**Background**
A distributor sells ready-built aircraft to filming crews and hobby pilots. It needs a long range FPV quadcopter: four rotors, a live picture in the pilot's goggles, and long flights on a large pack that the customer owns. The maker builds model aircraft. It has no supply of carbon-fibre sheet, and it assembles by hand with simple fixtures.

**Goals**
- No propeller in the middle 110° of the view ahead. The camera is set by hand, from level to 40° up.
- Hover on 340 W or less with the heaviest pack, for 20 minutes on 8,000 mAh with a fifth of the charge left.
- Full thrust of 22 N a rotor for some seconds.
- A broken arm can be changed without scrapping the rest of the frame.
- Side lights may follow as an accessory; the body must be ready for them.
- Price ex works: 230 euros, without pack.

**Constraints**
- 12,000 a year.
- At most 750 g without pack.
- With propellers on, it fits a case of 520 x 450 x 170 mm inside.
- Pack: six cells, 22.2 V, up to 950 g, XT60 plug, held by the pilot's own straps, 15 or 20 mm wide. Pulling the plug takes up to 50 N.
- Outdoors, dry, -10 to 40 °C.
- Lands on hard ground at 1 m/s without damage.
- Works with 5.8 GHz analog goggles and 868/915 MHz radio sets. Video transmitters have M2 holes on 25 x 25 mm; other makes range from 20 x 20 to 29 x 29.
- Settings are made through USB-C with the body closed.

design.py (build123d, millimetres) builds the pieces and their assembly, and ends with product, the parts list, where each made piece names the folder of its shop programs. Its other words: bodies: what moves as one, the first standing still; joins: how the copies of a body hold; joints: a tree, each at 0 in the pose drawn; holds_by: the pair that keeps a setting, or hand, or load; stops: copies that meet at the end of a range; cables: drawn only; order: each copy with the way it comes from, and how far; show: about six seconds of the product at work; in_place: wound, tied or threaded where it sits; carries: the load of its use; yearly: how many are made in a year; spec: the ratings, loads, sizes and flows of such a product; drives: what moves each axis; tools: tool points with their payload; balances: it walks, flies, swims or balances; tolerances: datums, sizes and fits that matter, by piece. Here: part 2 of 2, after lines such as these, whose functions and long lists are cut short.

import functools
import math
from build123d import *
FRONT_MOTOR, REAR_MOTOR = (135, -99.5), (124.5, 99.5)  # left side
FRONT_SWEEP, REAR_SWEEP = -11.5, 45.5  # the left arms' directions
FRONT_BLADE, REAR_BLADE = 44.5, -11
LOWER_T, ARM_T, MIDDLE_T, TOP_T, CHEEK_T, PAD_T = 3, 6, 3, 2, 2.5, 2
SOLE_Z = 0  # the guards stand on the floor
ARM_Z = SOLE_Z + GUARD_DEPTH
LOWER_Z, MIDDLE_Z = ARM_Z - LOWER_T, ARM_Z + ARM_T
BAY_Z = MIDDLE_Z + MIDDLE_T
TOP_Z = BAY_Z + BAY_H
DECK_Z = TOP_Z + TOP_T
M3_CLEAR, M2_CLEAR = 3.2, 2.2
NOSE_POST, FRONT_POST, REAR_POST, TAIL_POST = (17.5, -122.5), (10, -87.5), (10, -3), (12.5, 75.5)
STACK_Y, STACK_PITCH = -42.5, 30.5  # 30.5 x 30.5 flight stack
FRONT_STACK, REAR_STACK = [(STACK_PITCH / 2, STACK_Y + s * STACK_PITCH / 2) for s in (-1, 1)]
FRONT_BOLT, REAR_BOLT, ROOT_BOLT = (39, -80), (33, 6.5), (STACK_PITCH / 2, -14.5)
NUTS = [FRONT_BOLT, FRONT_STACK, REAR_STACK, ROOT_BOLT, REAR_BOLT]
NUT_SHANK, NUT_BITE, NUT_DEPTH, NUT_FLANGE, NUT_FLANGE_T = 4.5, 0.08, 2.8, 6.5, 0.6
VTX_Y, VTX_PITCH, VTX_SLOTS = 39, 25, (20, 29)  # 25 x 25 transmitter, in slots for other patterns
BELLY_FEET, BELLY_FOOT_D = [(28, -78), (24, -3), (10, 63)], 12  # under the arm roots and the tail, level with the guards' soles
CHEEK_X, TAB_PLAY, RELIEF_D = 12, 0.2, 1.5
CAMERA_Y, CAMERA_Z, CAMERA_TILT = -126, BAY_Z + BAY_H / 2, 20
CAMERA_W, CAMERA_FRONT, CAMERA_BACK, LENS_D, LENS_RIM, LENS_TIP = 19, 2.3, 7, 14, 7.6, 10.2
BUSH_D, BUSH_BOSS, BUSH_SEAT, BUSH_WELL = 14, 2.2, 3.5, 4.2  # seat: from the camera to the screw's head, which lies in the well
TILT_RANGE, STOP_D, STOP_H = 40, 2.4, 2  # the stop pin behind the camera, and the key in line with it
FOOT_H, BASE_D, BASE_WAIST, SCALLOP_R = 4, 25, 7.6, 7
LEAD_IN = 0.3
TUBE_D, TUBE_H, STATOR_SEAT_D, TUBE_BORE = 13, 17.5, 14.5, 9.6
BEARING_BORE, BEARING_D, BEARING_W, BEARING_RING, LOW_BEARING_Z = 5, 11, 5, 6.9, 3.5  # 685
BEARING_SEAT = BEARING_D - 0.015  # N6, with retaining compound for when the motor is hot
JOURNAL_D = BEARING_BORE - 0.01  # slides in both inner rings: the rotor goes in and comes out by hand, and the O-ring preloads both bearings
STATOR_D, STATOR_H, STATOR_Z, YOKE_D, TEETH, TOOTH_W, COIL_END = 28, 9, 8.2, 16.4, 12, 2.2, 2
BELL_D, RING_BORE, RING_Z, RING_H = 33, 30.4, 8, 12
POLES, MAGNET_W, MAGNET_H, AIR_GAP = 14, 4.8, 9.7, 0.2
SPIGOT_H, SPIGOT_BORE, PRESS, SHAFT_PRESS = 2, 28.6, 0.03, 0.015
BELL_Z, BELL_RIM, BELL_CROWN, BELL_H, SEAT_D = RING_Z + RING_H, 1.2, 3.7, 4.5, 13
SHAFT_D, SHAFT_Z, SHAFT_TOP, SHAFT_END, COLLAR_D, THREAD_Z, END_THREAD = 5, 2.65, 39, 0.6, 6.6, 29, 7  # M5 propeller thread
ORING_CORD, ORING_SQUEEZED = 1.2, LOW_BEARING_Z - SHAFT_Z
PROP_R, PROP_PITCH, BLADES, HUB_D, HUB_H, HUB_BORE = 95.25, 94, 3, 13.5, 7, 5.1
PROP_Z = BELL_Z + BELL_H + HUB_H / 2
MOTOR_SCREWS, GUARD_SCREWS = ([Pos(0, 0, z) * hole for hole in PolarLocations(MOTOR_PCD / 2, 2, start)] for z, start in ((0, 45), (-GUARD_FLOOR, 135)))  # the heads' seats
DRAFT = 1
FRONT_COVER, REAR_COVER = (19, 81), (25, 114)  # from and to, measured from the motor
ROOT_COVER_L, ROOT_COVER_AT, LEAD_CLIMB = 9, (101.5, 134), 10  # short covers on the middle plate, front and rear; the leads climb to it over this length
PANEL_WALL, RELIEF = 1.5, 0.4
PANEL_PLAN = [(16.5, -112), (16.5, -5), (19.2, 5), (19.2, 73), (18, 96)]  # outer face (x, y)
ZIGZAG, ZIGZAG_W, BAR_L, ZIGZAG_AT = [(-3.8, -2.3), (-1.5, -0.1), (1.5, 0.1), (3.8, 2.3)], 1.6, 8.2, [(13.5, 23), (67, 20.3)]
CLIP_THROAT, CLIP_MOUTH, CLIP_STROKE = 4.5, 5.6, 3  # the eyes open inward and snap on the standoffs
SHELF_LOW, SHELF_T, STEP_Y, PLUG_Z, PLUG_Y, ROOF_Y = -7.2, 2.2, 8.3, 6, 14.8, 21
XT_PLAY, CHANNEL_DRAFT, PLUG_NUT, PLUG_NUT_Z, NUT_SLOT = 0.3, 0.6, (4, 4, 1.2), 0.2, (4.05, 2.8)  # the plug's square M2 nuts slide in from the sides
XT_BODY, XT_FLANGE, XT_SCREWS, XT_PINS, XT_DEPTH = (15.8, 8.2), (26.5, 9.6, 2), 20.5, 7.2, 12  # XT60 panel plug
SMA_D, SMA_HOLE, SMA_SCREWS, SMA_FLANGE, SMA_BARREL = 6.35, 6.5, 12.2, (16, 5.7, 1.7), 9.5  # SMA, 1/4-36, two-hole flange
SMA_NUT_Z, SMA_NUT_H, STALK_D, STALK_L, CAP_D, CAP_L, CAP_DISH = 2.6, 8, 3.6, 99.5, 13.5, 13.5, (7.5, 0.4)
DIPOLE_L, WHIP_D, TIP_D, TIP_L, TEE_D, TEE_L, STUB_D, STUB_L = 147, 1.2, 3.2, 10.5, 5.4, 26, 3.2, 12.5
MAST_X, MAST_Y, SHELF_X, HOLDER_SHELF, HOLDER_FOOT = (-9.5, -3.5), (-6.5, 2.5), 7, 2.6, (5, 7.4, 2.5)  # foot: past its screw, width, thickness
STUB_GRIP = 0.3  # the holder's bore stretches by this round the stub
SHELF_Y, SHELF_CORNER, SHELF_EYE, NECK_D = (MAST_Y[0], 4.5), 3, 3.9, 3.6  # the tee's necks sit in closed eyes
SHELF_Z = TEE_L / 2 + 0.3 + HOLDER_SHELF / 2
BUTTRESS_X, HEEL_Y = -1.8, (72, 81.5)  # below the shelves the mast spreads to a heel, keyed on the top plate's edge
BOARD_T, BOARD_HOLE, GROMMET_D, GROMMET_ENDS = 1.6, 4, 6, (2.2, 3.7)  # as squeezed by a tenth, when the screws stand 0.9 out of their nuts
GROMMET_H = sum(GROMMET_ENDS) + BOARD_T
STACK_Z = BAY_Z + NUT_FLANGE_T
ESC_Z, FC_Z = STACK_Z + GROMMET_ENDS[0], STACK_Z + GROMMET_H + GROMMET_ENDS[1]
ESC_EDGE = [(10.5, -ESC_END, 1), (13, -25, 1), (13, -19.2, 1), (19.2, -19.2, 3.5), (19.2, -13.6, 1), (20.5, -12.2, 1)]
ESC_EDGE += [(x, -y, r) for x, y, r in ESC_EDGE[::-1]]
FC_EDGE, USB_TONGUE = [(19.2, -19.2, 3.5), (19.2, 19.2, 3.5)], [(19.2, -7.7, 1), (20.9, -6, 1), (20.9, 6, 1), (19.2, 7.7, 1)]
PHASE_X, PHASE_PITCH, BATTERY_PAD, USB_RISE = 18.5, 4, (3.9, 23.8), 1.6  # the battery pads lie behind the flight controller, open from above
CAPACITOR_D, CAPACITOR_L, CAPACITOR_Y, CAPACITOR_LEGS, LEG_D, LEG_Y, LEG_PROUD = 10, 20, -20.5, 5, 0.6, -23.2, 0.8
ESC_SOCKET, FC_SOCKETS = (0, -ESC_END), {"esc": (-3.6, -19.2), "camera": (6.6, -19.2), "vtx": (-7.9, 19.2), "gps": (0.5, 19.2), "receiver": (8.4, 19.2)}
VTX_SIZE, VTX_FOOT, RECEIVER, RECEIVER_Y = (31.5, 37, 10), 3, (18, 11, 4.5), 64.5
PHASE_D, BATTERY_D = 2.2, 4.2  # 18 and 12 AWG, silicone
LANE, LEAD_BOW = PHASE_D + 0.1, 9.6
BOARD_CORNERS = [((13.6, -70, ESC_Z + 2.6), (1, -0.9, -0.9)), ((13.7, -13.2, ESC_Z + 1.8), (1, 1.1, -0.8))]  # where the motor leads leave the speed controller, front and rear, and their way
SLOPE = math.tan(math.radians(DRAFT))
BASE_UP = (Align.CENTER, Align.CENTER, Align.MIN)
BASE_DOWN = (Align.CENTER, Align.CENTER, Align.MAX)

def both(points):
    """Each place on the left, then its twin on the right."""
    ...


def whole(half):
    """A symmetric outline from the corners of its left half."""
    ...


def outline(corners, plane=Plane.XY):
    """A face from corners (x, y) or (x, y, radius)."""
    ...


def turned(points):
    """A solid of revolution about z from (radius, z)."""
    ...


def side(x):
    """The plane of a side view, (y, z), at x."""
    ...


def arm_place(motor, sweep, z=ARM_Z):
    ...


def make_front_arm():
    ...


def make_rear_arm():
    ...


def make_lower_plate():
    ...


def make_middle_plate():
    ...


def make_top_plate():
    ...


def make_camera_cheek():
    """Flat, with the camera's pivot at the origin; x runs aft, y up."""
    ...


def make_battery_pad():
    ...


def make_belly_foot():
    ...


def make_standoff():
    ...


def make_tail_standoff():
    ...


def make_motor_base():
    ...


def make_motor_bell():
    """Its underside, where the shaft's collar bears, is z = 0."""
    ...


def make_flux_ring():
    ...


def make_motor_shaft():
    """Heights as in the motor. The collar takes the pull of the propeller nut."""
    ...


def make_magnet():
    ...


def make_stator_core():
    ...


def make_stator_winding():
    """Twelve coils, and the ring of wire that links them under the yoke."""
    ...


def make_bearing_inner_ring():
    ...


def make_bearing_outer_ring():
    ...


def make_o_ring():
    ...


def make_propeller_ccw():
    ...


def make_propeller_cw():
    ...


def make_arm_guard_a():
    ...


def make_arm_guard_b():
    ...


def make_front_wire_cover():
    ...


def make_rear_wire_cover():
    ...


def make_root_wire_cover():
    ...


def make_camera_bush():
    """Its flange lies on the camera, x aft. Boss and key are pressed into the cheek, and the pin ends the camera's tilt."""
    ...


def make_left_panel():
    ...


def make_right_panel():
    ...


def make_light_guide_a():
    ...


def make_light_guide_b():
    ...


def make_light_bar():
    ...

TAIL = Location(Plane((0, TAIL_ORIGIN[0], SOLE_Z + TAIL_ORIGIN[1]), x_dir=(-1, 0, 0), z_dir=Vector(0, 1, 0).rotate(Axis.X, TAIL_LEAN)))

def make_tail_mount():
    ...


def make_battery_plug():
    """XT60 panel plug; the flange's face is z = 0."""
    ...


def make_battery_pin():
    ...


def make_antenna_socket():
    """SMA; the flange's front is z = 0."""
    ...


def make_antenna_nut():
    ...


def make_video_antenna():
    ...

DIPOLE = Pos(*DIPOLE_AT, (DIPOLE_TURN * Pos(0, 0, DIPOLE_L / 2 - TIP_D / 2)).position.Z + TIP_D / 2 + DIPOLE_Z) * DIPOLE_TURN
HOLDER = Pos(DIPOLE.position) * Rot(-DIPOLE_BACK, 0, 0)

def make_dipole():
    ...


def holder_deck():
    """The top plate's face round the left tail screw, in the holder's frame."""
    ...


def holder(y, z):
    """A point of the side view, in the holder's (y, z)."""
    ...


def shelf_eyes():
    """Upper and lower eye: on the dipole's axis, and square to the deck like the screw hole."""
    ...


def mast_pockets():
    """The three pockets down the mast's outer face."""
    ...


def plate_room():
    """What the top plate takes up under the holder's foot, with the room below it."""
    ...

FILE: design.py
def make_dipole_holder():
    (x0, x1), (y0, y1), (toe, foot_w, foot_t), deck = MAST_X, MAST_Y, HOLDER_FOOT, holder_deck()
    heel = [holder(y, TOP_Z) for y in HEEL_Y]
    lower = [(y0, -SHELF_Z), *heel, (y1, holder(HEEL_Y[1], DECK_Z)[1]), (y1, -SHELF_Z)]
    with BuildPart() as part:
        extrude(outline([*lower[:-1], (y1, SHELF_Z + HOLDER_SHELF / 2), (y0, SHELF_Z + HOLDER_SHELF / 2)], side(x1)), amount=x0 - x1, taper=DRAFT)
        chamfer(part.edges().group_by(Axis.X)[0].sort_by(Axis.Z)[-1], 2)
        extrude(outline(lower, side(x1)), amount=BUTTRESS_X - x1, taper=DRAFT)
        with BuildPart():
            with BuildSketch(Plane(deck.from_local_coords((x1 - deck.origin.X, 0, 0)), x_dir=deck.y_dir, z_dir=(1, 0, 0))):
                Rectangle(foot_w, 2 * (foot_t + (x1 - deck.origin.X) * SLOPE))
            extrude(amount=deck.origin.X - toe - x1, taper=DRAFT)
            chamfer(edges().group_by(Axis.X)[0].filter_by(Axis(deck.origin, deck.z_dir)), 1.5)
            split(bisect_by=deck, keep=Keep.TOP)
        add(plate_room(), mode=Mode.SUBTRACT)
        for z in (SHELF_Z, -SHELF_Z):
            with BuildPart():
                with BuildSketch(side(x1)):
                    with Locations((sum(SHELF_Y) / 2, z)):
                        Rectangle(SHELF_Y[1] - SHELF_Y[0], HOLDER_SHELF)
                extrude(amount=SHELF_X - x1, taper=DRAFT)
                fillet(edges().group_by(Axis.X)[-1].filter_by(Axis.Z), SHELF_CORNER)
        with Locations(*shelf_eyes()):
            Cylinder(SHELF_EYE / 2, 2 * HOLDER_SHELF, mode=Mode.SUBTRACT)
        add(mast_pockets(), mode=Mode.SUBTRACT)
        with Locations(deck):
            Cylinder(M3_CLEAR / 2, 4 * foot_t, mode=Mode.SUBTRACT)
        with Locations(Rot(0, -90, 0)):
            Cylinder((STUB_D - STUB_GRIP) / 2, STUB_L, align=BASE_UP, mode=Mode.SUBTRACT)
    return part.part


# ================================================================ electronics
def board(corners):
    with BuildPart() as part:
        with BuildSketch():
            add(outline(corners))
            with GridLocations(STACK_PITCH, STACK_PITCH, 2, 2):
                Circle(BOARD_HOLE / 2, mode=Mode.SUBTRACT)
        extrude(amount=BOARD_T)
    return part.part


def make_speed_controller():
    with BuildPart() as part:
        add(board(whole(ESC_EDGE)))
        with Locations(*both([(CAPACITOR_LEGS / 2, LEG_Y - STACK_Y)])):
            Hole((LEG_D + 0.3) / 2, 2 * BOARD_T)
    return part.part


def make_flight_controller():
    first, *rest = whole(FC_EDGE)
    return board([first, *USB_TONGUE, *rest])


def make_grommet():
    r, waist, low = GROMMET_D / 2, BOARD_HOLE / 2, GROMMET_ENDS[0]
    with BuildPart() as part:
        add(turned([(1.5, 0), (r, 0, 0.5), (r, low), (waist, low), (waist, low + BOARD_T), (r, low + BOARD_T), (r, GROMMET_H, 0.5), (1.5, GROMMET_H)]))
    return part.part


def make_capacitor():
    """Lies along y from its sealed end; it is glued under the speed controller, and its legs are bent up through the board."""
    reach, rise = LEG_Y - CAPACITOR_Y, CAPACITOR_D / 2 + BOARD_T + LEG_PROUD
    with BuildPart() as part:
        with Locations(Rot(-90, 0, 0)):
            Cylinder(CAPACITOR_D / 2, CAPACITOR_L, align=BASE_UP)
        fillet(part.edges().filter_by(GeomType.CIRCLE), 0.6)
        for x, _ in both([(CAPACITOR_LEGS / 2, 0)]):
            with BuildLine() as leg:
                FilletPolyline((x, 1, 0), (x, reach, 0), (x, reach, rise), radius=1.2)
            with BuildSketch(Plane((x, 1, 0), z_dir=(0, -1, 0))):
                Circle(LEG_D / 2)
            sweep(path=leg.line)
    return part.part


def make_video_transmitter():
    width, length, height = VTX_SIZE
    with BuildPart() as part:
        with BuildSketch(Plane.XY.offset(VTX_FOOT)):
            RectangleRounded(width, length, 3)
        extrude(amount=height - VTX_FOOT)
        with Locations((0, 0, height)):
            with GridLocations(3, 1, 8, 1):
                Box(1.6, length, 2.5, align=BASE_DOWN, mode=Mode.SUBTRACT)  # cooling fins
        with GridLocations(VTX_PITCH, VTX_PITCH, 2, 2):
            Cylinder(2.2, VTX_FOOT, align=BASE_UP)
            Cylinder(1, 5, align=BASE_UP, mode=Mode.SUBTRACT)
    return part.part


def make_receiver():
    with BuildPart() as part:
        Box(*RECEIVER, align=BASE_UP)
        fillet(part.edges().filter_by(Axis.X), 1)
    return part.part


def make_camera():
    """Looks along -y; the pivot is the x axis."""
    with BuildPart() as part:
        with BuildSketch(Plane.XZ.offset(-CAMERA_BACK)):
            RectangleRounded(CAMERA_W, CAMERA_W, 1)
        extrude(amount=CAMERA_BACK + CAMERA_FRONT)
        r = LENS_D / 2
        add(turned([(0, CAMERA_FRONT), (r, CAMERA_FRONT), (r, CAMERA_FRONT + 1.7), (r - 1, CAMERA_FRONT + 1.7), (r - 1, LENS_RIM - 2.4), (r, LENS_RIM - 2.4), (r, LENS_RIM), (r - 1.5, LENS_RIM + 1), (0, LENS_RIM + 1)]).rotate(Axis.X, 90))
        for s in (1, -1):
            with Locations(Pos(s * CAMERA_W / 2, 0, 0) * Rot(0, s * 90, 0)):
                Cylinder(1, 3.5, align=BASE_DOWN, mode=Mode.SUBTRACT)  # M2
    return part.part


def make_camera_lens():
    r, start = LENS_D / 2 - 2, LENS_RIM + 1
    with BuildPart() as part:
        with BuildSketch():
            with BuildLine():
                Polyline((0, -LENS_TIP), (0, -start), (r, -start))
                TangentArc((0, -LENS_TIP), (r, -start), tangent=(1, 0))
            make_face()
        revolve(axis=Axis.Y)
    return part.part


# ================================================================ fasteners
def screw(d, length, head, key):
    """head: its outline as (radius, z), from the rim to the crown."""
    crown = head[-1][1]
    with BuildPart() as part:
        add(turned([(0, -length), (d / 2 - 0.3, -length), (d / 2, 0.3 - length), (d / 2, 0), *head, (0, crown)]))
        with BuildSketch(Plane.XY.offset(crown)):
            RegularPolygon(key / 2, 6, major_radius=False)
        extrude(amount=-0.6 * crown, mode=Mode.SUBTRACT)
    return part.part


def make_button_screw(length):
    return screw(3, length, [(2.85, 0), (2.85, 0.35), (2.2, 1.3, 2), (1.3, 1.65)], 2)  # ISO 7380 M3


def make_cap_screw(length):
    return screw(2, length, [(1.9, 0), (1.9, 1.8), (1.7, 2)], 1.5)  # ISO 4762 M2


def make_end_washer():
    with BuildPart() as part:
        Cylinder(3.5, 0.5, align=BASE_UP)
        Hole(M3_CLEAR / 2)
    return part.part


def make_press_nut():
    with BuildPart() as part:
        Cylinder(NUT_FLANGE / 2, NUT_FLANGE_T, align=BASE_UP)
        Cylinder((NUT_SHANK + NUT_BITE) / 2, NUT_DEPTH, align=BASE_DOWN)  # the knurl, drawn plain at its mean diameter
        Hole(1.5)
    return part.part


def hexagon(flats, height):
    with BuildPart() as part:
        with BuildSketch():
            RegularPolygon(flats / 2, 6, major_radius=False)
        extrude(amount=height)
        add(turned([(0, 0), (flats / 2, 0), (flats * 0.6, flats * 0.06), (flats * 0.6, height - flats * 0.06), (flats / 2, height), (0, height)]), mode=Mode.INTERSECT)
    return part.part


def make_stack_nut():
    with BuildPart() as part:
        add(hexagon(5.5, 1.5))
        Hole(1.5)
    return part.part


def make_plug_nut():
    with BuildPart() as part:
        Box(*PLUG_NUT, align=BASE_UP)
        Hole(1)
    return part.part


def make_propeller_nut():
    with BuildPart() as part:
        add(hexagon(8, 4.8))
        add(turned([(0, 0), (5.9, 0), (5.9, 0.8), (3.8, 1.6), (3.8, 6.6, 0.8), (0, 6.6)]))
        Hole(SHAFT_D / 2)
    return part.part


# ================================================================ places
FLIP = Rot(180, 0, 0)


def twin(place):
    """The place on the right side for a piece that is turned over, or symmetric about its own xz plane."""
    return Pos(-place.position.X, place.position.Y, place.position.Z) * Rot(0, 0, 180 - place.orientation.Z)


ARMS = [arm_place(FRONT_MOTOR, FRONT_SWEEP), arm_place(REAR_MOTOR, REAR_SWEEP)]
ARMS = [ARMS[0], twin(ARMS[0]), ARMS[1], twin(ARMS[1])]
ROTORS, HANDS = ["front left", "front right", "rear left", "rear right"], [1, -1, -1, 1]
MOTORS = [place * Pos(0, 0, ARM_T) for place in ARMS]
SPINS = [Pos(m.position) * Rot(0, 0, a) for m, a in zip(MOTORS, (FRONT_BLADE, 180 - FRONT_BLADE, REAR_BLADE, 180 - REAR_BLADE))]
BEARING_Z = (LOW_BEARING_Z, TUBE_H - BEARING_W)
CAMERA = Pos(0, CAMERA_Y, CAMERA_Z) * Rot(-CAMERA_TILT, 0, 0)
PIVOTS = [Location(Plane((0, CAMERA_Y, CAMERA_Z), x_dir=(0, 1, 0), z_dir=(s, 0, 0))) for s in (1, -1)]
PANEL = Pos(0, 0, SOLE_Z)
OPPOSITE = Pos(0, 2 * STACK_Y, SOLE_Z) * Rot(0, 0, 180)
PLUG = TAIL * Pos(0, PLUG_Y, PLUG_Z)
STACK = both([FRONT_STACK, REAR_STACK])
SHORT_POSTS = both([NOSE_POST, FRONT_POST, REAR_POST])
VTX_HOLES = both([(VTX_PITCH / 2, VTX_Y + s * VTX_PITCH / 2) for s in (-1, 1)])

if __name__ == "__main__":
    front_arm, rear_arm, cheek, bush, post, tail_post = make_front_arm(), make_rear_arm(), make_camera_cheek(), make_camera_bush(), make_standoff(), make_tail_standoff()
    base, core, winding, inner, outer = make_motor_base(), make_stator_core(), make_stator_winding(), make_bearing_inner_ring(), make_bearing_outer_ring()
    shaft, bell, ring, magnet, o_ring, washer = make_motor_shaft(), make_motor_bell(), make_flux_ring(), make_magnet(), make_o_ring(), make_end_washer()
    ccw, cw, prop_nut, guard_a, guard_b = make_propeller_ccw(), make_propeller_cw(), make_propeller_nut(), make_arm_guard_a(), make_arm_guard_b()
    front_cover, rear_cover, light_a, light_b, light_bar = make_front_wire_cover(), make_rear_wire_cover(), make_light_guide_a(), make_light_guide_b(), make_light_bar()
    press_nut, stack_nut, grommet, pin, plug_nut, root_cover = make_press_nut(), make_stack_nut(), make_grommet(), make_battery_pin(), make_plug_nut(), make_root_wire_cover()
    m3, m2 = {n: make_button_screw(n) for n in (6, 8, 10, 12, 20, 30)}, {n: make_cap_screw(n) for n in (4, 6, 8)}
    belly_foot = make_belly_foot()
    assembly = Compound(children=[
        Pos(0, 0, LOWER_Z) * make_lower_plate(),  # Lower plate-1
        Pos(0, 0, MIDDLE_Z) * make_middle_plate(),  # Middle plate-1
        Pos(0, 0, TOP_Z) * make_top_plate(),  # Top plate-1
        *[place * front_arm for place in (ARMS[0], MOTORS[1] * FLIP)],  # Front arm
        *[place * rear_arm for place in (ARMS[2], MOTORS[3] * FLIP)],  # Rear arm
        *[Pos(x, 0, 0) * PIVOTS[0] * cheek for x in (CHEEK_X, -CHEEK_X - CHEEK_T)],  # Camera cheek
        *[Pos(*p, BAY_Z) * post for p in SHORT_POSTS],  # Standoff
        *[Pos(*p, ARM_Z) * tail_post for p in both([TAIL_POST])],  # Tail standoff
        *[Pos(*p, BAY_Z) * press_nut for p in both(NUTS)],  # Press nut
        *[Pos(*p, LOWER_Z) * FLIP * m3[12] for p in both([FRONT_BOLT, ROOT_BOLT, REAR_BOLT])],  # Arm screw, thread lock
        *[Pos(*p, LOWER_Z) * FLIP * m3[20] for p in both([FRONT_POST, REAR_POST])],  # Root screw, thread lock
        *[Pos(*p, LOWER_Z) * FLIP * m3[30] for p in STACK],  # Stack screw, thread lock
        *[Pos(*p, z) * FLIP * m3[8] for at, z in ((NOSE_POST, MIDDLE_Z), (TAIL_POST, LOWER_Z)) for p in both([at])],  # Plate screw, thread lock
        *[Pos(*p, DECK_Z + HOLDER_FOOT[2] * (p == TAIL_POST)) * m3[8] for p in SHORT_POSTS + both([TAIL_POST])],  # Plate screw, thread lock
        Pos(0, 0, DECK_Z) * make_battery_pad(),  # Battery pad-1
        *[Pos(*p, SOLE_Z) * belly_foot for p in both(BELLY_FEET)],  # Belly foot
        *[ARMS[k] * guard_a for k in (0, 3)],  # Arm guard A
        *[ARMS[k] * guard_b for k in (1, 2)],  # Arm guard B
        *[place * Pos(-FRONT_COVER[1], 0, 0) * front_cover for place in MOTORS[:2]],  # Front wire cover
        *[place * Pos(-REAR_COVER[1], 0, 0) * rear_cover for place in MOTORS[2:]],  # Rear wire cover
        *[place * Pos(-ROOT_COVER_AT[k // 2] - ROOT_COVER_L, 0, MIDDLE_T) * root_cover for k, place in enumerate(MOTORS)],  # Root wire cover
        *[place * seat * FLIP * m3[10] for place in ARMS for seat in MOTOR_SCREWS],  # Motor screw, thread lock
        *[place * seat * FLIP * m3[12] for place in ARMS for seat in GUARD_SCREWS],  # Guard screw, thread lock
        *[place * base for place in MOTORS],  # Motor base
        *[place * Pos(0, 0, STATOR_Z) * core for place in MOTORS],  # Stator core
        *[place * Pos(0, 0, STATOR_Z) * winding for place in MOTORS],  # Stator winding
        *[place * Pos(0, 0, z) * outer for place in MOTORS for z in BEARING_Z],  # Bearing outer ring
        *[place * Pos(0, 0, z) * inner for place in MOTORS for z in BEARING_Z],  # Bearing inner ring
        *[place * shaft for place in SPINS],  # Motor shaft
        *[place * Pos(0, 0, BELL_Z) * bell for place in SPINS],  # Motor bell
        *[place * Pos(0, 0, RING_Z) * ring for place in SPINS],  # Flux ring
        *[place * pole * Pos(0, 0, BELL_Z - SPIGOT_H - MAGNET_H) * magnet for place in SPINS for pole in PolarLocations(0, POLES)],  # Magnet
        *[place * Pos(0, 0, SHAFT_Z + ORING_SQUEEZED / 2) * o_ring for place in SPINS],  # Shaft O-ring
        *[place * Pos(0, 0, SHAFT_Z) * FLIP * washer for place in SPINS],  # End washer
        *[place * Pos(0, 0, SHAFT_Z - 0.5) * FLIP * m3[6] for place in SPINS],  # End screw, thread lock
        *[SPINS[k] * Pos(0, 0, PROP_Z) * ccw for k in (0, 3)],  # Propeller CCW
        *[SPINS[k] * Pos(0, 0, PROP_Z) * cw for k in (1, 2)],  # Propeller CW
        *[place * Pos(0, 0, PROP_Z + HUB_H / 2) * prop_nut for place in SPINS],  # Propeller nut
        PANEL * make_left_panel(),  # Left panel-1
        PANEL * make_right_panel(),  # Right panel-1
        *[place * light_a for place in (PANEL, OPPOSITE)],  # Light guide A
        *[place * light_b for place in (PANEL, OPPOSITE)],  # Light guide B
        *[PANEL * Location(side(x)) * Pos(*at) * light_bar for x in (PANEL_PLAN[2][0] - PANEL_WALL, -PANEL_PLAN[2][0]) for at in ZIGZAG_AT],  # Light bar
        CAMERA * make_camera(),  # Camera-1
        CAMERA * make_camera_lens(),  # Camera lens-1
        *[place * Pos(0, 0, CAMERA_W / 2) * bush for place in PIVOTS],  # Camera bush
        *[place * Pos(0, 0, CAMERA_W / 2 + BUSH_SEAT) * m2[6] for place in PIVOTS],  # Camera screw, nylon patch
        Pos(0, STACK_Y, ESC_Z) * make_speed_controller(),  # Speed controller-1
        Pos(0, STACK_Y, FC_Z) * make_flight_controller(),  # Flight controller-1
        *[Pos(*p, STACK_Z) * grommet for p in STACK],  # Grommet
        *[Pos(*p, STACK_Z + 2 * GROMMET_H) * FLIP * grommet for p in STACK],  # Grommet
        *[Pos(*p, STACK_Z + 2 * GROMMET_H) * stack_nut for p in STACK],  # Stack nut, thread lock
        Pos(0, CAPACITOR_Y, ESC_Z - CAPACITOR_D / 2) * make_capacitor(),  # Capacitor-1
        Pos(0, VTX_Y, ARM_Z) * make_video_transmitter(),  # Video transmitter-1
        *[Pos(*p, LOWER_Z) * FLIP * m2[6] for p in VTX_HOLES],  # Transmitter screw, thread lock
        Pos(0, RECEIVER_Y, ARM_Z) * make_receiver(),  # Receiver-1
        TAIL * make_tail_mount(),  # Tail mount-1
        PLUG * make_battery_plug(),  # Battery plug-1
        *[PLUG * Pos(*p) * pin for p in both([(XT_PINS / 2, 0)])],  # Battery pin
        *[PLUG * Pos(*p) * m2[8] for p in both([(XT_SCREWS / 2, 0)])],  # Plug screw, thread lock
        *[TAIL * Pos(*p, PLUG_NUT_Z) * FLIP * plug_nut for p in both([(XT_SCREWS / 2, PLUG_Y)])],  # Plug nut
        TAIL * Pos(0, 0, -SHELF_T) * make_antenna_socket(),  # Antenna socket-1
        *[TAIL * Pos(*p) * m2[4] for p in both([(SMA_SCREWS / 2, 0)])],  # Socket screw, thread lock
        TAIL * Pos(0, 0, SMA_NUT_Z) * make_antenna_nut(),  # Antenna nut-1
        TAIL * make_video_antenna(),  # Video antenna-1
        HOLDER * make_dipole_holder(),  # Dipole holder-1
        DIPOLE * make_dipole(),  # Dipole-1
    ])


# ================================================================ product
def copies(name, *numbers):
    return [f"{name}-{n}" for n in numbers]


def every(name, count):
    return copies(name, *range(1, count + 1))


def share(name, each, k):
    """The copies that belong to rotor k."""
    return copies(name, *range(k * each + 1, (k + 1) * each + 1))


def spot(place, at, way):
    """A point and a direction, given in a piece's frame."""
    start = (place * Pos(*at)).position
    return [tuple(start), tuple(((place * Pos(Vector(at) + Vector(way))).position - start).normalized())]


def cable(d, finish, *points, body="frame"):
    return {"d": d, "finish": finish, "through": [[body if k == len(points) - 1 else "frame", list(at), list(way)] for k, (at, way) in enumerate(points)]}

def phase_lead(k, lane):
    """From its pad round the stack screw, through the panel's notch and under both covers to the winding. lane 0 is nearest the screw."""
    s, way, rear = (1, -1)[k % 2], (-1, 1)[k // 2], k // 2
    span, root, across = (FRONT_COVER, REAR_COVER)[rear], ROOT_COVER_AT[rear], s * way * (lane - 1) * LANE
    pad, low = ESC_Z + BOARD_T + PHASE_D / 2, PHASE_D / 2 + 0.05
    under, over = MIDDLE_T + low + 0.35, MIDDLE_T + NUT_FLANGE_T + low
    (x, y, z), (dx, dy, dz) = BOARD_CORNERS[rear]
    aside = Vector(-way * dy, way * dx).normalized() * (lane - 1) * LANE
    return cable(PHASE_D, "black silicone",
                 ((s * PHASE_X, STACK_Y + way * (2.5 - lane) * PHASE_PITCH, pad), (-s, 0, 0.5)),
                 ((s * (LEAD_BOW - LANE * lane), STACK_Y + way * STACK_PITCH / 2, pad + 2.6), (0, way, 0)),
                 ((s * (x + aside.X), y + aside.Y, z), (s * dx, dy, dz)),
                 *[spot(MOTORS[k], (-x, across, z), (1, 0, 0)) for x, z in ((root + ROOT_COVER_L, under), (root, under), (root - 1.2, over), (span[1] + LEAD_CLIMB, over), (span[1], low), (span[0], low))],
                 spot(MOTORS[k], (-10.5, across, STATOR_Z - COIL_END + 0.2), (0.5, 0, 1)))


def battery_lead(s, finish):
    """From the plug along the transmitter's heat sink, and up to its pad."""
    x, pad, low = s * XT_PINS / 2, ESC_Z + BOARD_T + BATTERY_D / 2, ARM_Z + VTX_SIZE[2] + BATTERY_D / 2 + 0.3
    return cable(BATTERY_D, finish, spot(PLUG, (-s * XT_PINS / 2, 0, -XT_DEPTH - 4), (0, 0, -1)),
                 *[((x, y, z), (0, -1, 0)) for y, z in ((VTX_Y + VTX_SIZE[1] / 2, low), (VTX_Y - VTX_SIZE[1] / 2, low), (REAR_POST[1], pad))],
                 ((s * BATTERY_PAD[0], STACK_Y + BATTERY_PAD[1], pad), (0, -1, 0)))


def socket(name, across):
    x, y = FC_SOCKETS[name]
    return x + across, STACK_Y + y, FC_Z + BOARD_T + 1.5


def harness(colours):
    """Wires side by side at the 1 mm pitch of their JST SH plugs."""
    return [(k - (len(colours) - 1) / 2, colour + " silicone") for k, colour in enumerate(colours)]


# Rails. Battery: 6S, 22.2 V (25.2 V full), 15 A in a hover, 60 A lasting and 180 A for seconds, through the XT60 and two 12 AWG leads to the speed controller and its capacitor.
#   Each of the four 40 V bridges feeds one motor through three 18 AWG leads; commutation by back EMF, so no encoder and no brake lead.
#   A motor's lasting 24 A flows at 0.6 duty and takes 15 A from the pack; its peak of 50 A at 0.9 takes 45. A bridge bears 55 A.
#   The eight-wire harness takes battery, ground, current and telemetry to the flight controller, and four DShot signals back.
#   12 V, 0.7 A from the flight controller: video transmitter, with video, its ground and control, on the only five-way plug. 5 V, 1 A: camera (video back) and receiver (CRSF).
#   The 5 V rail also reaches a socket for a satellite receiver and pads for a compass and a beeper; these are sold apart, as is the light board.
#   3.3 V, 0.25 A on each board for its chips. The stop is the arming switch on the radio, and the failsafe; the XT60 isolates. As is usual in such aircraft, there is no fuse.
ESC_MOUTH = (ESC_SOCKET[0], STACK_Y + ESC_SOCKET[1], ESC_Z + BOARD_T + 1.5)
CABLES = [
    *[phase_lead(k, lane) for k in range(4) for lane in range(3)],
    battery_lead(1, "red silicone"), battery_lead(-1, "black silicone"),
    *[cable(0.8, colour, ((ESC_MOUTH[0] + x, *ESC_MOUTH[1:]), (0, -1, 0)), ((x - 1.8, ESC_MOUTH[1] - 7, FC_Z - 1), (0, 0, 1)), (socket("esc", x), (0, 1, 0)))
      for x, colour in harness(["red", "black", "yellow", "green", "white", "white", "white", "white"])],
    *[cable(0.8, colour, (socket("camera", x), (0, -1, 0)), ((x + 3, FRONT_POST[1], CAMERA_Z), (-0.2, -1, -0.2)), ((x, -104, CAMERA_Z - 5), (0, -1, 0)),
            spot(CAMERA, (x, CAMERA_BACK, 0), (0, -1, 0)), body="camera") for x, colour in harness(["red", "black", "yellow"])],
    *[cable(0.8, colour, (socket("vtx", x), (0, 1, 0)), ((x - 4, REAR_POST[1], TOP_Z - 5), (0, 1, 0)), ((x - 4, 42, TOP_Z - 5), (-0.2, 1, 0)),
            ((x - 10, 52, ARM_Z + VTX_SIZE[2]), (0, 0, -1))) for x, colour in harness(["white", "black", "yellow", "black", "red"])],
    *[cable(0.8, colour, (socket("receiver", x), (0, 1, 0)), ((x + 4, REAR_POST[1], TOP_Z - 5), (0, 1, 0)), ((x + 11, 28, TOP_Z - 9), (0, 1, -0.3)),
            ((x + 9, 57, ARM_Z + VTX_SIZE[2] + 3), (-0.2, 1, -0.4)), ((x + 6, RECEIVER_Y, ARM_Z + RECEIVER[2]), (0, 0, -1))) for x, colour in harness(["blue", "green", "black", "red"])],
    cable(1.4, "black plastic", ((0, VTX_Y + VTX_SIZE[1] / 2, ARM_Z + 6.5), (0, 1, 0)), ((0, 80, ARM_Z + 6), (0, 1, 0)), spot(TAIL, (0, 0, -SHELF_T - SMA_FLANGE[2] - 4), (0, 0, 1))),
    cable(0.9, "black plastic", ((8, RECEIVER_Y + 3, ARM_Z + RECEIVER[2]), (0, 0, 1)), ((12, 58, TOP_Z - 8), (0.2, -0.5, 1)), ((17.2, 55, TOP_Z - 0.7), (0.7, 0, 1)),
          ((17.5, 61, DECK_Z + 8), (-0.2, 0.5, 1)), spot(HOLDER, (-STUB_L - 3.5, -7, -7), (-0.2, 0.6, 1)), spot(HOLDER, (-STUB_L, 0, 0), (1, 0, 0))),
]

PROPS, GUARDS = ["Propeller CCW-1", "Propeller CW-1", "Propeller CW-2", "Propeller CCW-2"], ["Arm guard A-1", "Arm guard B-1", "Arm guard B-2", "Arm guard A-2"]
ARM_COPIES, COVERS, ROOT_COVERS = every("Front arm", 2) + every("Rear arm", 2), every("Front wire cover", 2) + every("Rear wire cover", 2), every("Root wire cover", 4)
LIGHTS = {"Left panel-1": ["Light guide A-1", "Light guide B-1", "Light bar-1", "Light bar-2"], "Right panel-1": ["Light guide A-2", "Light guide B-2", "Light bar-3", "Light bar-4"]}
ARM_SCREW, ROOT_SCREW, STACK_SCREW, PLATE_SCREW, MOTOR_SCREW, GUARD_SCREW, END_SCREW, TRANSMITTER_SCREW, SOCKET_SCREW, PLUG_SCREW = (
    f"{name} screw, thread lock" for name in ("Arm", "Root", "Stack", "Plate", "Motor", "Guard", "End", "Transmitter", "Socket", "Plug"))
STACK_NUT, CAMERA_SCREW = "Stack nut, thread lock", "Camera screw, nylon patch"
UP, DOWN, AFT = [0, 0, 1], [0, 0, -1], list(spot(TAIL, (0, 0, 0), (0, 0, 1))[1])


def put(names, way=UP, travel=40):
    return {"put": [names] if isinstance(names, str) else names, "from": list(way), "travel": travel}


def motor_steps(k):
    """The magnets go in unmagnetised, between the bell's teeth. The rotor is then magnetised, 14 poles, and balanced with putty to 0.05 g mm."""
    n = k + 1
    bearing = lambda j: copies("Bearing outer ring", j) + copies("Bearing inner ring", j)
    return [{"group": f"rotor {n}", "steps": [put(f"Motor bell-{n}"), put(f"Motor shaft-{n}", DOWN), put(f"Flux ring-{n}", DOWN), put(share("Magnet", POLES, k), DOWN)]},
            {"group": f"motor {n}", "steps": [put(f"Motor base-{n}"), put(bearing(2 * n - 1), DOWN), put(bearing(2 * n)), put([f"Stator core-{n}", f"Stator winding-{n}"]),
                                              put(f"@rotor {n}"), put(f"Shaft O-ring-{n}", DOWN), put(f"End washer-{n}", DOWN), put(f"{END_SCREW}-{n}", DOWN)]},
            put(GUARDS[k], DOWN), put(f"@motor {n}"), put(share(MOTOR_SCREW, 2, k) + share(GUARD_SCREW, 2, k), DOWN)]


def panel_steps(name, s):
    return [{"group": name[:-2].lower(), "steps": [put(name), put(LIGHTS[name], (-s, 0, 0), 15)]}, {"put": ["@" + name[:-2].lower()], "path": [[s * CLIP_STROKE, 0, 0], [0, 0, 50]]}]


def made(folder, material, finish, **more):
    return {"folder": folder, "material": material, "finish": finish, **more}


def bought(name, material, finish, grams, *threads):
    """threads: (male, d, pitch, from, to)"""
    listed = [dict(zip(("male", "d", "pitch", "from", "to"), t)) for t in threads]
    return {"bought": name, "material": material, "finish": finish, "grams": grams, **({"threads": listed} if listed else {})}


def tapped(*holes):
    return [{"male": male, "d": d, "pitch": pitch, "from": a, "to": b} for male, d, pitch, a, b in holes]


CARBON = "phenolic laminate"
ANODISED, STATOR, BLACK = "black anodised", "wound brushless outrunner stator 2809, 12 slots, 1250 KV, 25.2 V 50 A, sensorless", "#2b2b2d plastic"
BRIGHT = "stainless steel"
XT60, ANTENNA, FPV_CAMERA = "XT60 panel plug, 60 A", "5.8 GHz circular polarised antenna, SMA", "analog FPV camera 19 x 19, 2.1 mm lens, 5 V 0.6 W"

product = {
    "name": "Long range FPV quadcopter, 7.5 inch",
    "yearly": 12000,
    "pieces": {
        **{name: made(name.lower().replace(" ", "_"), CARBON, "#303032 plastic") for name in ("Lower plate", "Middle plate", "Top plate", "Front arm", "Rear arm", "Camera cheek")},
        "Standoff": made("standoff", "aluminium 6061-T6", ANODISED),
        "Tail standoff": made("tail_standoff", "aluminium 6061-T6", ANODISED),
        "Battery pad": made("battery_pad", "rubber CR", "#38383a rubber"),
        "Belly foot": made("belly_foot", "rubber CR", "#38383a rubber"),
        "Arm guard A": made("arm_guard_a", "TPU", BLACK),
        "Arm guard B": made("arm_guard_b", "TPU", BLACK),
        "Front wire cover": made("front_wire_cover", "ASA", "#48484a plastic"),
        "Rear wire cover": made("rear_wire_cover", "ASA", "#48484a plastic"),
        "Root wire cover": made("root_wire_cover", "ASA", "#48484a plastic"),
        "Left panel": made("left_panel", "PC", BLACK),
        "Right panel": made("right_panel", "PC", BLACK),
        "Light guide A": made("light_guide_a", "PC", "white plastic"),
        "Light guide B": made("light_guide_b", "PC", "white plastic"),
        "Light bar": made("light_bar", "PC", "white plastic"),
        "Camera bush": made("camera_bush", "TPU", BLACK),
        "Tail mount": made("tail_mount", "TPU", "#363638 plastic"),
        "Dipole holder": made("dipole_holder", "TPU", BLACK),
        "Propeller CCW": made("propeller_ccw", "PC", "#58585b plastic"),
        "Propeller CW": made("propeller_cw", "PC", "#58585b plastic"),
        "Motor base": made("motor_base", "aluminium 7075-T6", ANODISED),
        "Motor bell": made("motor_bell", "aluminium 7075-T6", ANODISED),
        "Flux ring": made("flux_ring", "mild steel S235", "#303032 paint"),
        "Motor shaft": made("motor_shaft", "stainless steel 420", "stainless steel",
                            threads=tapped((True, SHAFT_D, 0.8, [0, 0, THREAD_Z], [0, 0, SHAFT_TOP]), (False, 3, 0.5, [0, 0, SHAFT_Z], [0, 0, SHAFT_Z + END_THREAD]))),
        "Speed controller": made("speed_controller", "FR4", "black"),
        "Flight controller": made("flight_controller", "FR4", "black"),
        "Stator core": bought(STATOR, "electrical steel", "dark green paint", 18),
        "Stator winding": bought(STATOR, "copper", "copper", 12),
        "Magnet": bought("arc magnet N52H, 4.8 x 9.7 x 1.0", "neodymium", "nickel", 0.35),
        "Bearing outer ring": {"bought": "BEARING 685"},
        "Bearing inner ring": {"bought": "BEARING 685"},
        "Shaft O-ring": {"bought": "ORING 5x1.2"},
        "End washer": {"bought": "ISO7089 M3"},
        END_SCREW: {"bought": "ISO7380 M3x6"},
        **{name: {"bought": f"ISO7380 M3x{length}", "finish": BRIGHT} for name, length in ((PLATE_SCREW, 8), (ARM_SCREW, 12), (ROOT_SCREW, 20), (STACK_SCREW, 30))},
        **{name: {"bought": f"ISO7380 M3x{length}", "finish": "blackened steel"} for name, length in ((MOTOR_SCREW, 10), (GUARD_SCREW, 12))},
        STACK_NUT: {"bought": "ISO4035 M3"},
        **{name: {"bought": f"ISO4762 M2x{length}", "finish": BRIGHT} for name, length in ((CAMERA_SCREW, 6), (TRANSMITTER_SCREW, 6), (SOCKET_SCREW, 4), (PLUG_SCREW, 8))},
        "Plug nut": bought("square nut M2, DIN 562", BRIGHT, BRIGHT, 0.12, (False, 2, 0.4, [0, 0, 0], [0, 0, PLUG_NUT[2]])),
        "Press nut": bought("knurled press nut M3 for laminate", "steel", "zinc steel", 0.3, (False, 3, 0.5, [0, 0, NUT_FLANGE_T], [0, 0, -NUT_DEPTH])),
        "Propeller nut": bought("flanged nylon-insert lock nut M5, DIN 6926", "steel", "zinc steel", 2, (False, SHAFT_D, 0.8, [0, 0, 0], [0, 0, 6.6])),
        "Grommet": bought("flight stack damping grommet M3", "silicone", "yellow rubber", 0.15),
        "Capacitor": bought("low ESR electrolytic capacitor 470uF 50V, 10 x 20", "aluminium", "black plastic", 2.6),
        "Video transmitter": bought("5.8 GHz video transmitter 1.6 W with heat sink, 12 V 0.66 A", "aluminium", ANODISED, 16.5,
                                    *[(False, 2, 0.4, [x, y - VTX_Y, 0], [x, y - VTX_Y, 5]) for x, y in VTX_HOLES]),
        "Receiver": bought("868/915 MHz radio receiver, sleeved, 5 V 0.1 A", "FR4", "black plastic", 1.5),
        "Camera": bought(FPV_CAMERA, "ABS", "#222224 plastic", 7, *[(False, 2, 0.4, [s * CAMERA_W / 2, 0, 0], [s * (CAMERA_W / 2 - 3.5), 0, 0]) for s in (1, -1)]),
        "Camera lens": bought(FPV_CAMERA, "glass", "#15151a glass", 0.3),
        "Battery plug": bought(XT60, "PA6", "black plastic", 1.3),
        "Battery pin": bought(XT60, "brass", "gold", 1.3),
        "Antenna socket": bought("SMA flange socket with pigtail, flange tapped M2", "brass", "gold", 3.5, (True, SMA_D, 0.706, [0, 0, SHELF_T], [0, 0, SMA_BARREL]),
                                 *[(False, 2, 0.4, [x, 0, 0], [x, 0, -SMA_FLANGE[2]]) for x, _ in both([(SMA_SCREWS / 2, 0)])]),
        "Antenna nut": bought(ANTENNA, "brass", "gold", 2.2, (False, SMA_D, 0.706, [0, 0, 0], [0, 0, SMA_BARREL - SHELF_T - SMA_NUT_Z])),
        "Video antenna": bought(ANTENNA, "ABS", BLACK, 7),
        "Dipole": bought("868/915 MHz T dipole antenna", "TPE", BLACK, 3),
    },
    "bodies": {
        "frame": ["Lower plate-1"],
        **{f"{name} rotor": [PROPS[k], *share("Magnet", POLES, k), *share("Bearing inner ring", 2, k),
                             *(f"{piece}-{k + 1}" for piece in ("Motor shaft", "Motor bell", "Flux ring", "Shaft O-ring", "End washer", END_SCREW, "Propeller nut"))]
           for k, name in enumerate(ROTORS)},
        "camera": ["Camera-1", "Camera lens-1", *every(CAMERA_SCREW, 2)],
    },
    "joins": [
        *[[nut, "Middle plate-1", "press"] for nut in every("Press nut", 10)],
        *[[a, f"{b}-{k + 1}", how] for k in range(4) for each, name, b, how in (
            (1, "Stator core", "Motor base", "glue"), (POLES, "Magnet", "Flux ring", "glue")) for a in share(name, each, k)],
        *[[a, f"{b}-{k + 1}", how] for k in range(4) for how in ("press", "glue") for each, name, b in (  # pressed with retaining compound
            (2, "Bearing outer ring", "Motor base"), (1, "Motor shaft", "Motor bell"), (1, "Flux ring", "Motor bell")) for a in share(name, each, k)],
        *[[cover, seat, "glue"] for cover, seat in zip(COVERS + ROOT_COVERS, ARM_COPIES + ["Middle plate-1"] * 4)],  # double-sided tape
        *[[f"Camera bush-{n}", f"Camera cheek-{n}", "press"] for n in (1, 2)],
        *[["Tail mount-1", post, "press"] for post in every("Tail standoff", 2)],
        *[[panel, post, "snap"] for k, panel in enumerate(LIGHTS) for post in copies("Standoff", 3 + k, 5 + k) + copies("Tail standoff", 1 + k)],
        *[[light, panel, "glue"] for panel, lights in LIGHTS.items() for light in lights],
        *[[foot, "Lower plate-1", "glue"] for foot in every("Belly foot", 6)],  # adhesive backing
        ["Battery pad-1", "Top plate-1", "glue"], ["Receiver-1", "Lower plate-1", "glue"],  # adhesive backing and foam tape
        ["Capacitor-1", "Speed controller-1", "glue"], ["Capacitor-1", "Speed controller-1", "solder"], ["Dipole-1", "Dipole holder-1", "press"],
        ["Camera lens-1", "Camera-1", "glue"],  # the front element, which comes fixed in the camera's barrel
    ],
    "joints": [
        *[{"name": f"{name} propeller", "type": "hinge", "on": "frame", "moves": f"{name} rotor", "at": list(MOTORS[k].position), "axis": [0, 0, HANDS[k]]} for k, name in enumerate(ROTORS)],
        {"name": "camera tilt", "type": "hinge", "on": "frame", "moves": "camera", "at": [0, CAMERA_Y, CAMERA_Z], "axis": [-1, 0, 0], "range": [-CAMERA_TILT, TILT_RANGE - CAMERA_TILT],
         "holds_by": ["Camera-1", "Camera bush-1"]},
    ],
    "stops": [{"joint": "camera tilt", "at": TILT_RANGE - CAMERA_TILT, "between": ["Camera-1", "Camera bush-1"]}],  # just below level, the camera meets the top plate
    # 1250 rpm a volt gives 7.6 mN m an ampere: 24 A lasting, 50 A peak; 27,750 rpm without load, 20,000 with the propeller
    "drives": [{"joint": f"{name} propeller", "by": [f"Stator core-{k + 1}", f"Magnet-{k * POLES + 1}"], "rated": 0.18, "peak": 0.38, "speed": 166500} for k, name in enumerate(ROTORS)],
    "tools": [{"on": "Battery pad-1", "at": [0, -12, DECK_Z + PAD_T], "payload_kg": 0.95}],  # the 6S 8000 mAh pack is sold apart
    "carries": [{"on": ["Battery pad-1"], "newtons": 52}],  # the pack, at full thrust
    "balances": True,
    "tolerances": {
        "Motor base": {"general": "ISO 2768-mK", "datums": [[BASE_WAIST, BASE_WAIST / 2, 0], [0, 0, BEARING_Z[0] + 1]],
                       "features": [*[{"at": [0, 0, z + BEARING_W / 2], "size": "JS6", "position": 0.02, "ra": 0.8} for z in BEARING_Z],
                                    *[{"at": [(TUBE_BORE + BEARING_SEAT) / 4, 0, z], "place": 0.02} for z in (BEARING_Z[0] + BEARING_W, BEARING_Z[1])],
                                    {"at": [TUBE_D / 2, 0, STATOR_Z + STATOR_H / 2], "size": "h7", "position": 0.03}]},
        "Motor shaft": {"general": "ISO 2768-mK", "datums": [[(SHAFT_D + COLLAR_D) / 4, 0, TUBE_H], [JOURNAL_D / 2, 0, BEARING_Z[1] + 1]],
                        "features": [{"at": [JOURNAL_D / 2, 0, BEARING_Z[0] + BEARING_W / 2], "size": "js5", "ra": 0.4},
                                     {"at": [JOURNAL_D / 2 - 2 * LEAD_IN, 0, SHAFT_Z], "place": 0.03},
                                     {"at": [(SHAFT_D + SHAFT_PRESS) / 2, 0, BELL_Z + BELL_H / 2], "size": "js5", "position": 0.02}]},
        "Motor bell": {"general": "ISO 2768-mK", "features": [{"at": [(RING_BORE + PRESS) / 2, 0, -SPIGOT_H / 2], "size": "js7"}, {"at": [0, 0, BELL_H / 2], "size": "H6"}]},
        "Flux ring": {"general": "ISO 2768-mK", "features": [{"at": [0, 0, RING_H / 2], "size": "JS7"}]},
    },
    "cables": CABLES,
    "order": [
        put("Lower plate-1"), *[put(name) for name in ARM_COPIES],
        {"group": "middle plate", "steps": [put("Middle plate-1"), put(every("Press nut", 10))]}, put("@middle plate"),
        put(every(ARM_SCREW, 6) + every(STACK_SCREW, 4), DOWN), put(every("Standoff", 6) + every("Tail standoff", 2)),
        put(every(ROOT_SCREW, 4) + every(PLATE_SCREW, 4), DOWN),
        *[step for k in range(4) for step in motor_steps(k)],
        put(["Video transmitter-1", "Receiver-1"]), put(every(TRANSMITTER_SCREW, 4), DOWN), put(every("Belly foot", 6), DOWN),
        # The plug comes with its two leads, which go through the tail mount first.
        {"group": "tail", "steps": [put("Tail mount-1"), put("Antenna socket-1", [-v for v in AFT], 45), put(every(SOCKET_SCREW, 2), AFT), put(["Battery plug-1", *every("Battery pin", 2)], AFT),
                                    put("Plug nut-1", (-1, 0, 0), 15), put("Plug nut-2", (1, 0, 0), 15), put(every(PLUG_SCREW, 2), AFT)]},
        put("@tail", travel=50),
        # Battery and motor leads are soldered to the speed controller while it lies open.
        {"group": "speed controller", "steps": [put("Speed controller-1"), put("Capacitor-1", DOWN), put(copies("Grommet", 1, 2, 3, 4))]}, put("@speed controller"), put(COVERS + ROOT_COVERS),
        {"group": "flight controller", "steps": [put("Flight controller-1"), put(copies("Grommet", 5, 6, 7, 8), DOWN)]}, put("@flight controller"), put(every(STACK_NUT, 4)),
        *[{"group": f"cheek {n}", "steps": [put(f"Camera cheek-{n}"), put(f"Camera bush-{n}", (-s, 0, 0))]} for n, s in ((1, 1), (2, -1))],
        {"group": "camera cage", "steps": [put(["Camera-1", "Camera lens-1"]), *[put(name, (s, 0, 0)) for n, s in ((1, 1), (2, -1)) for name in (f"@cheek {n}", f"{CAMERA_SCREW}-{n}")]]},
        put("@camera cage"), *panel_steps("Left panel-1", 1), *panel_steps("Right panel-1", -1),
        # The dipole's whips bend through the holder's eyes. Its coax is plugged into the receiver now, in the open bay, and laid in the left panel's strap notch.
        {"group": "dipole", "steps": [put("Dipole holder-1"), {"put": ["Dipole-1"], "in_place": "threaded"}]},
        put("Top plate-1", travel=60), put("@dipole", travel=60), put(copies(PLATE_SCREW, *range(5, 13))), put("Battery pad-1"), put(["Antenna nut-1", "Video antenna-1"], AFT),
        put(PROPS), put(every("Propeller nut", 4)),
    ],
    "show": [
        {"move": {"camera tilt": -CAMERA_TILT}, "seconds": 0.8},
        {"move": {"camera tilt": TILT_RANGE - CAMERA_TILT}, "seconds": 1},
        {"move": {f"{name} propeller": 360 for name in ROTORS}, "seconds": 1.2, "steady": True},
        {"move": {f"{name} propeller": 2880 for name in ROTORS}, "seconds": 3, "steady": True},
    ],
    "spec": {"grams": 660, "volts": 22.2, "watts": 340, "celsius": [-10, 40], "use": "outdoor",
             "loads": [*[{"on": f"Motor base-{k + 1}", "newtons": 22, "way": UP} for k in range(4)],  # full thrust
                       {"on": "Battery plug-1", "newtons": 50, "way": AFT}]},  # pulling the pack's plug
}
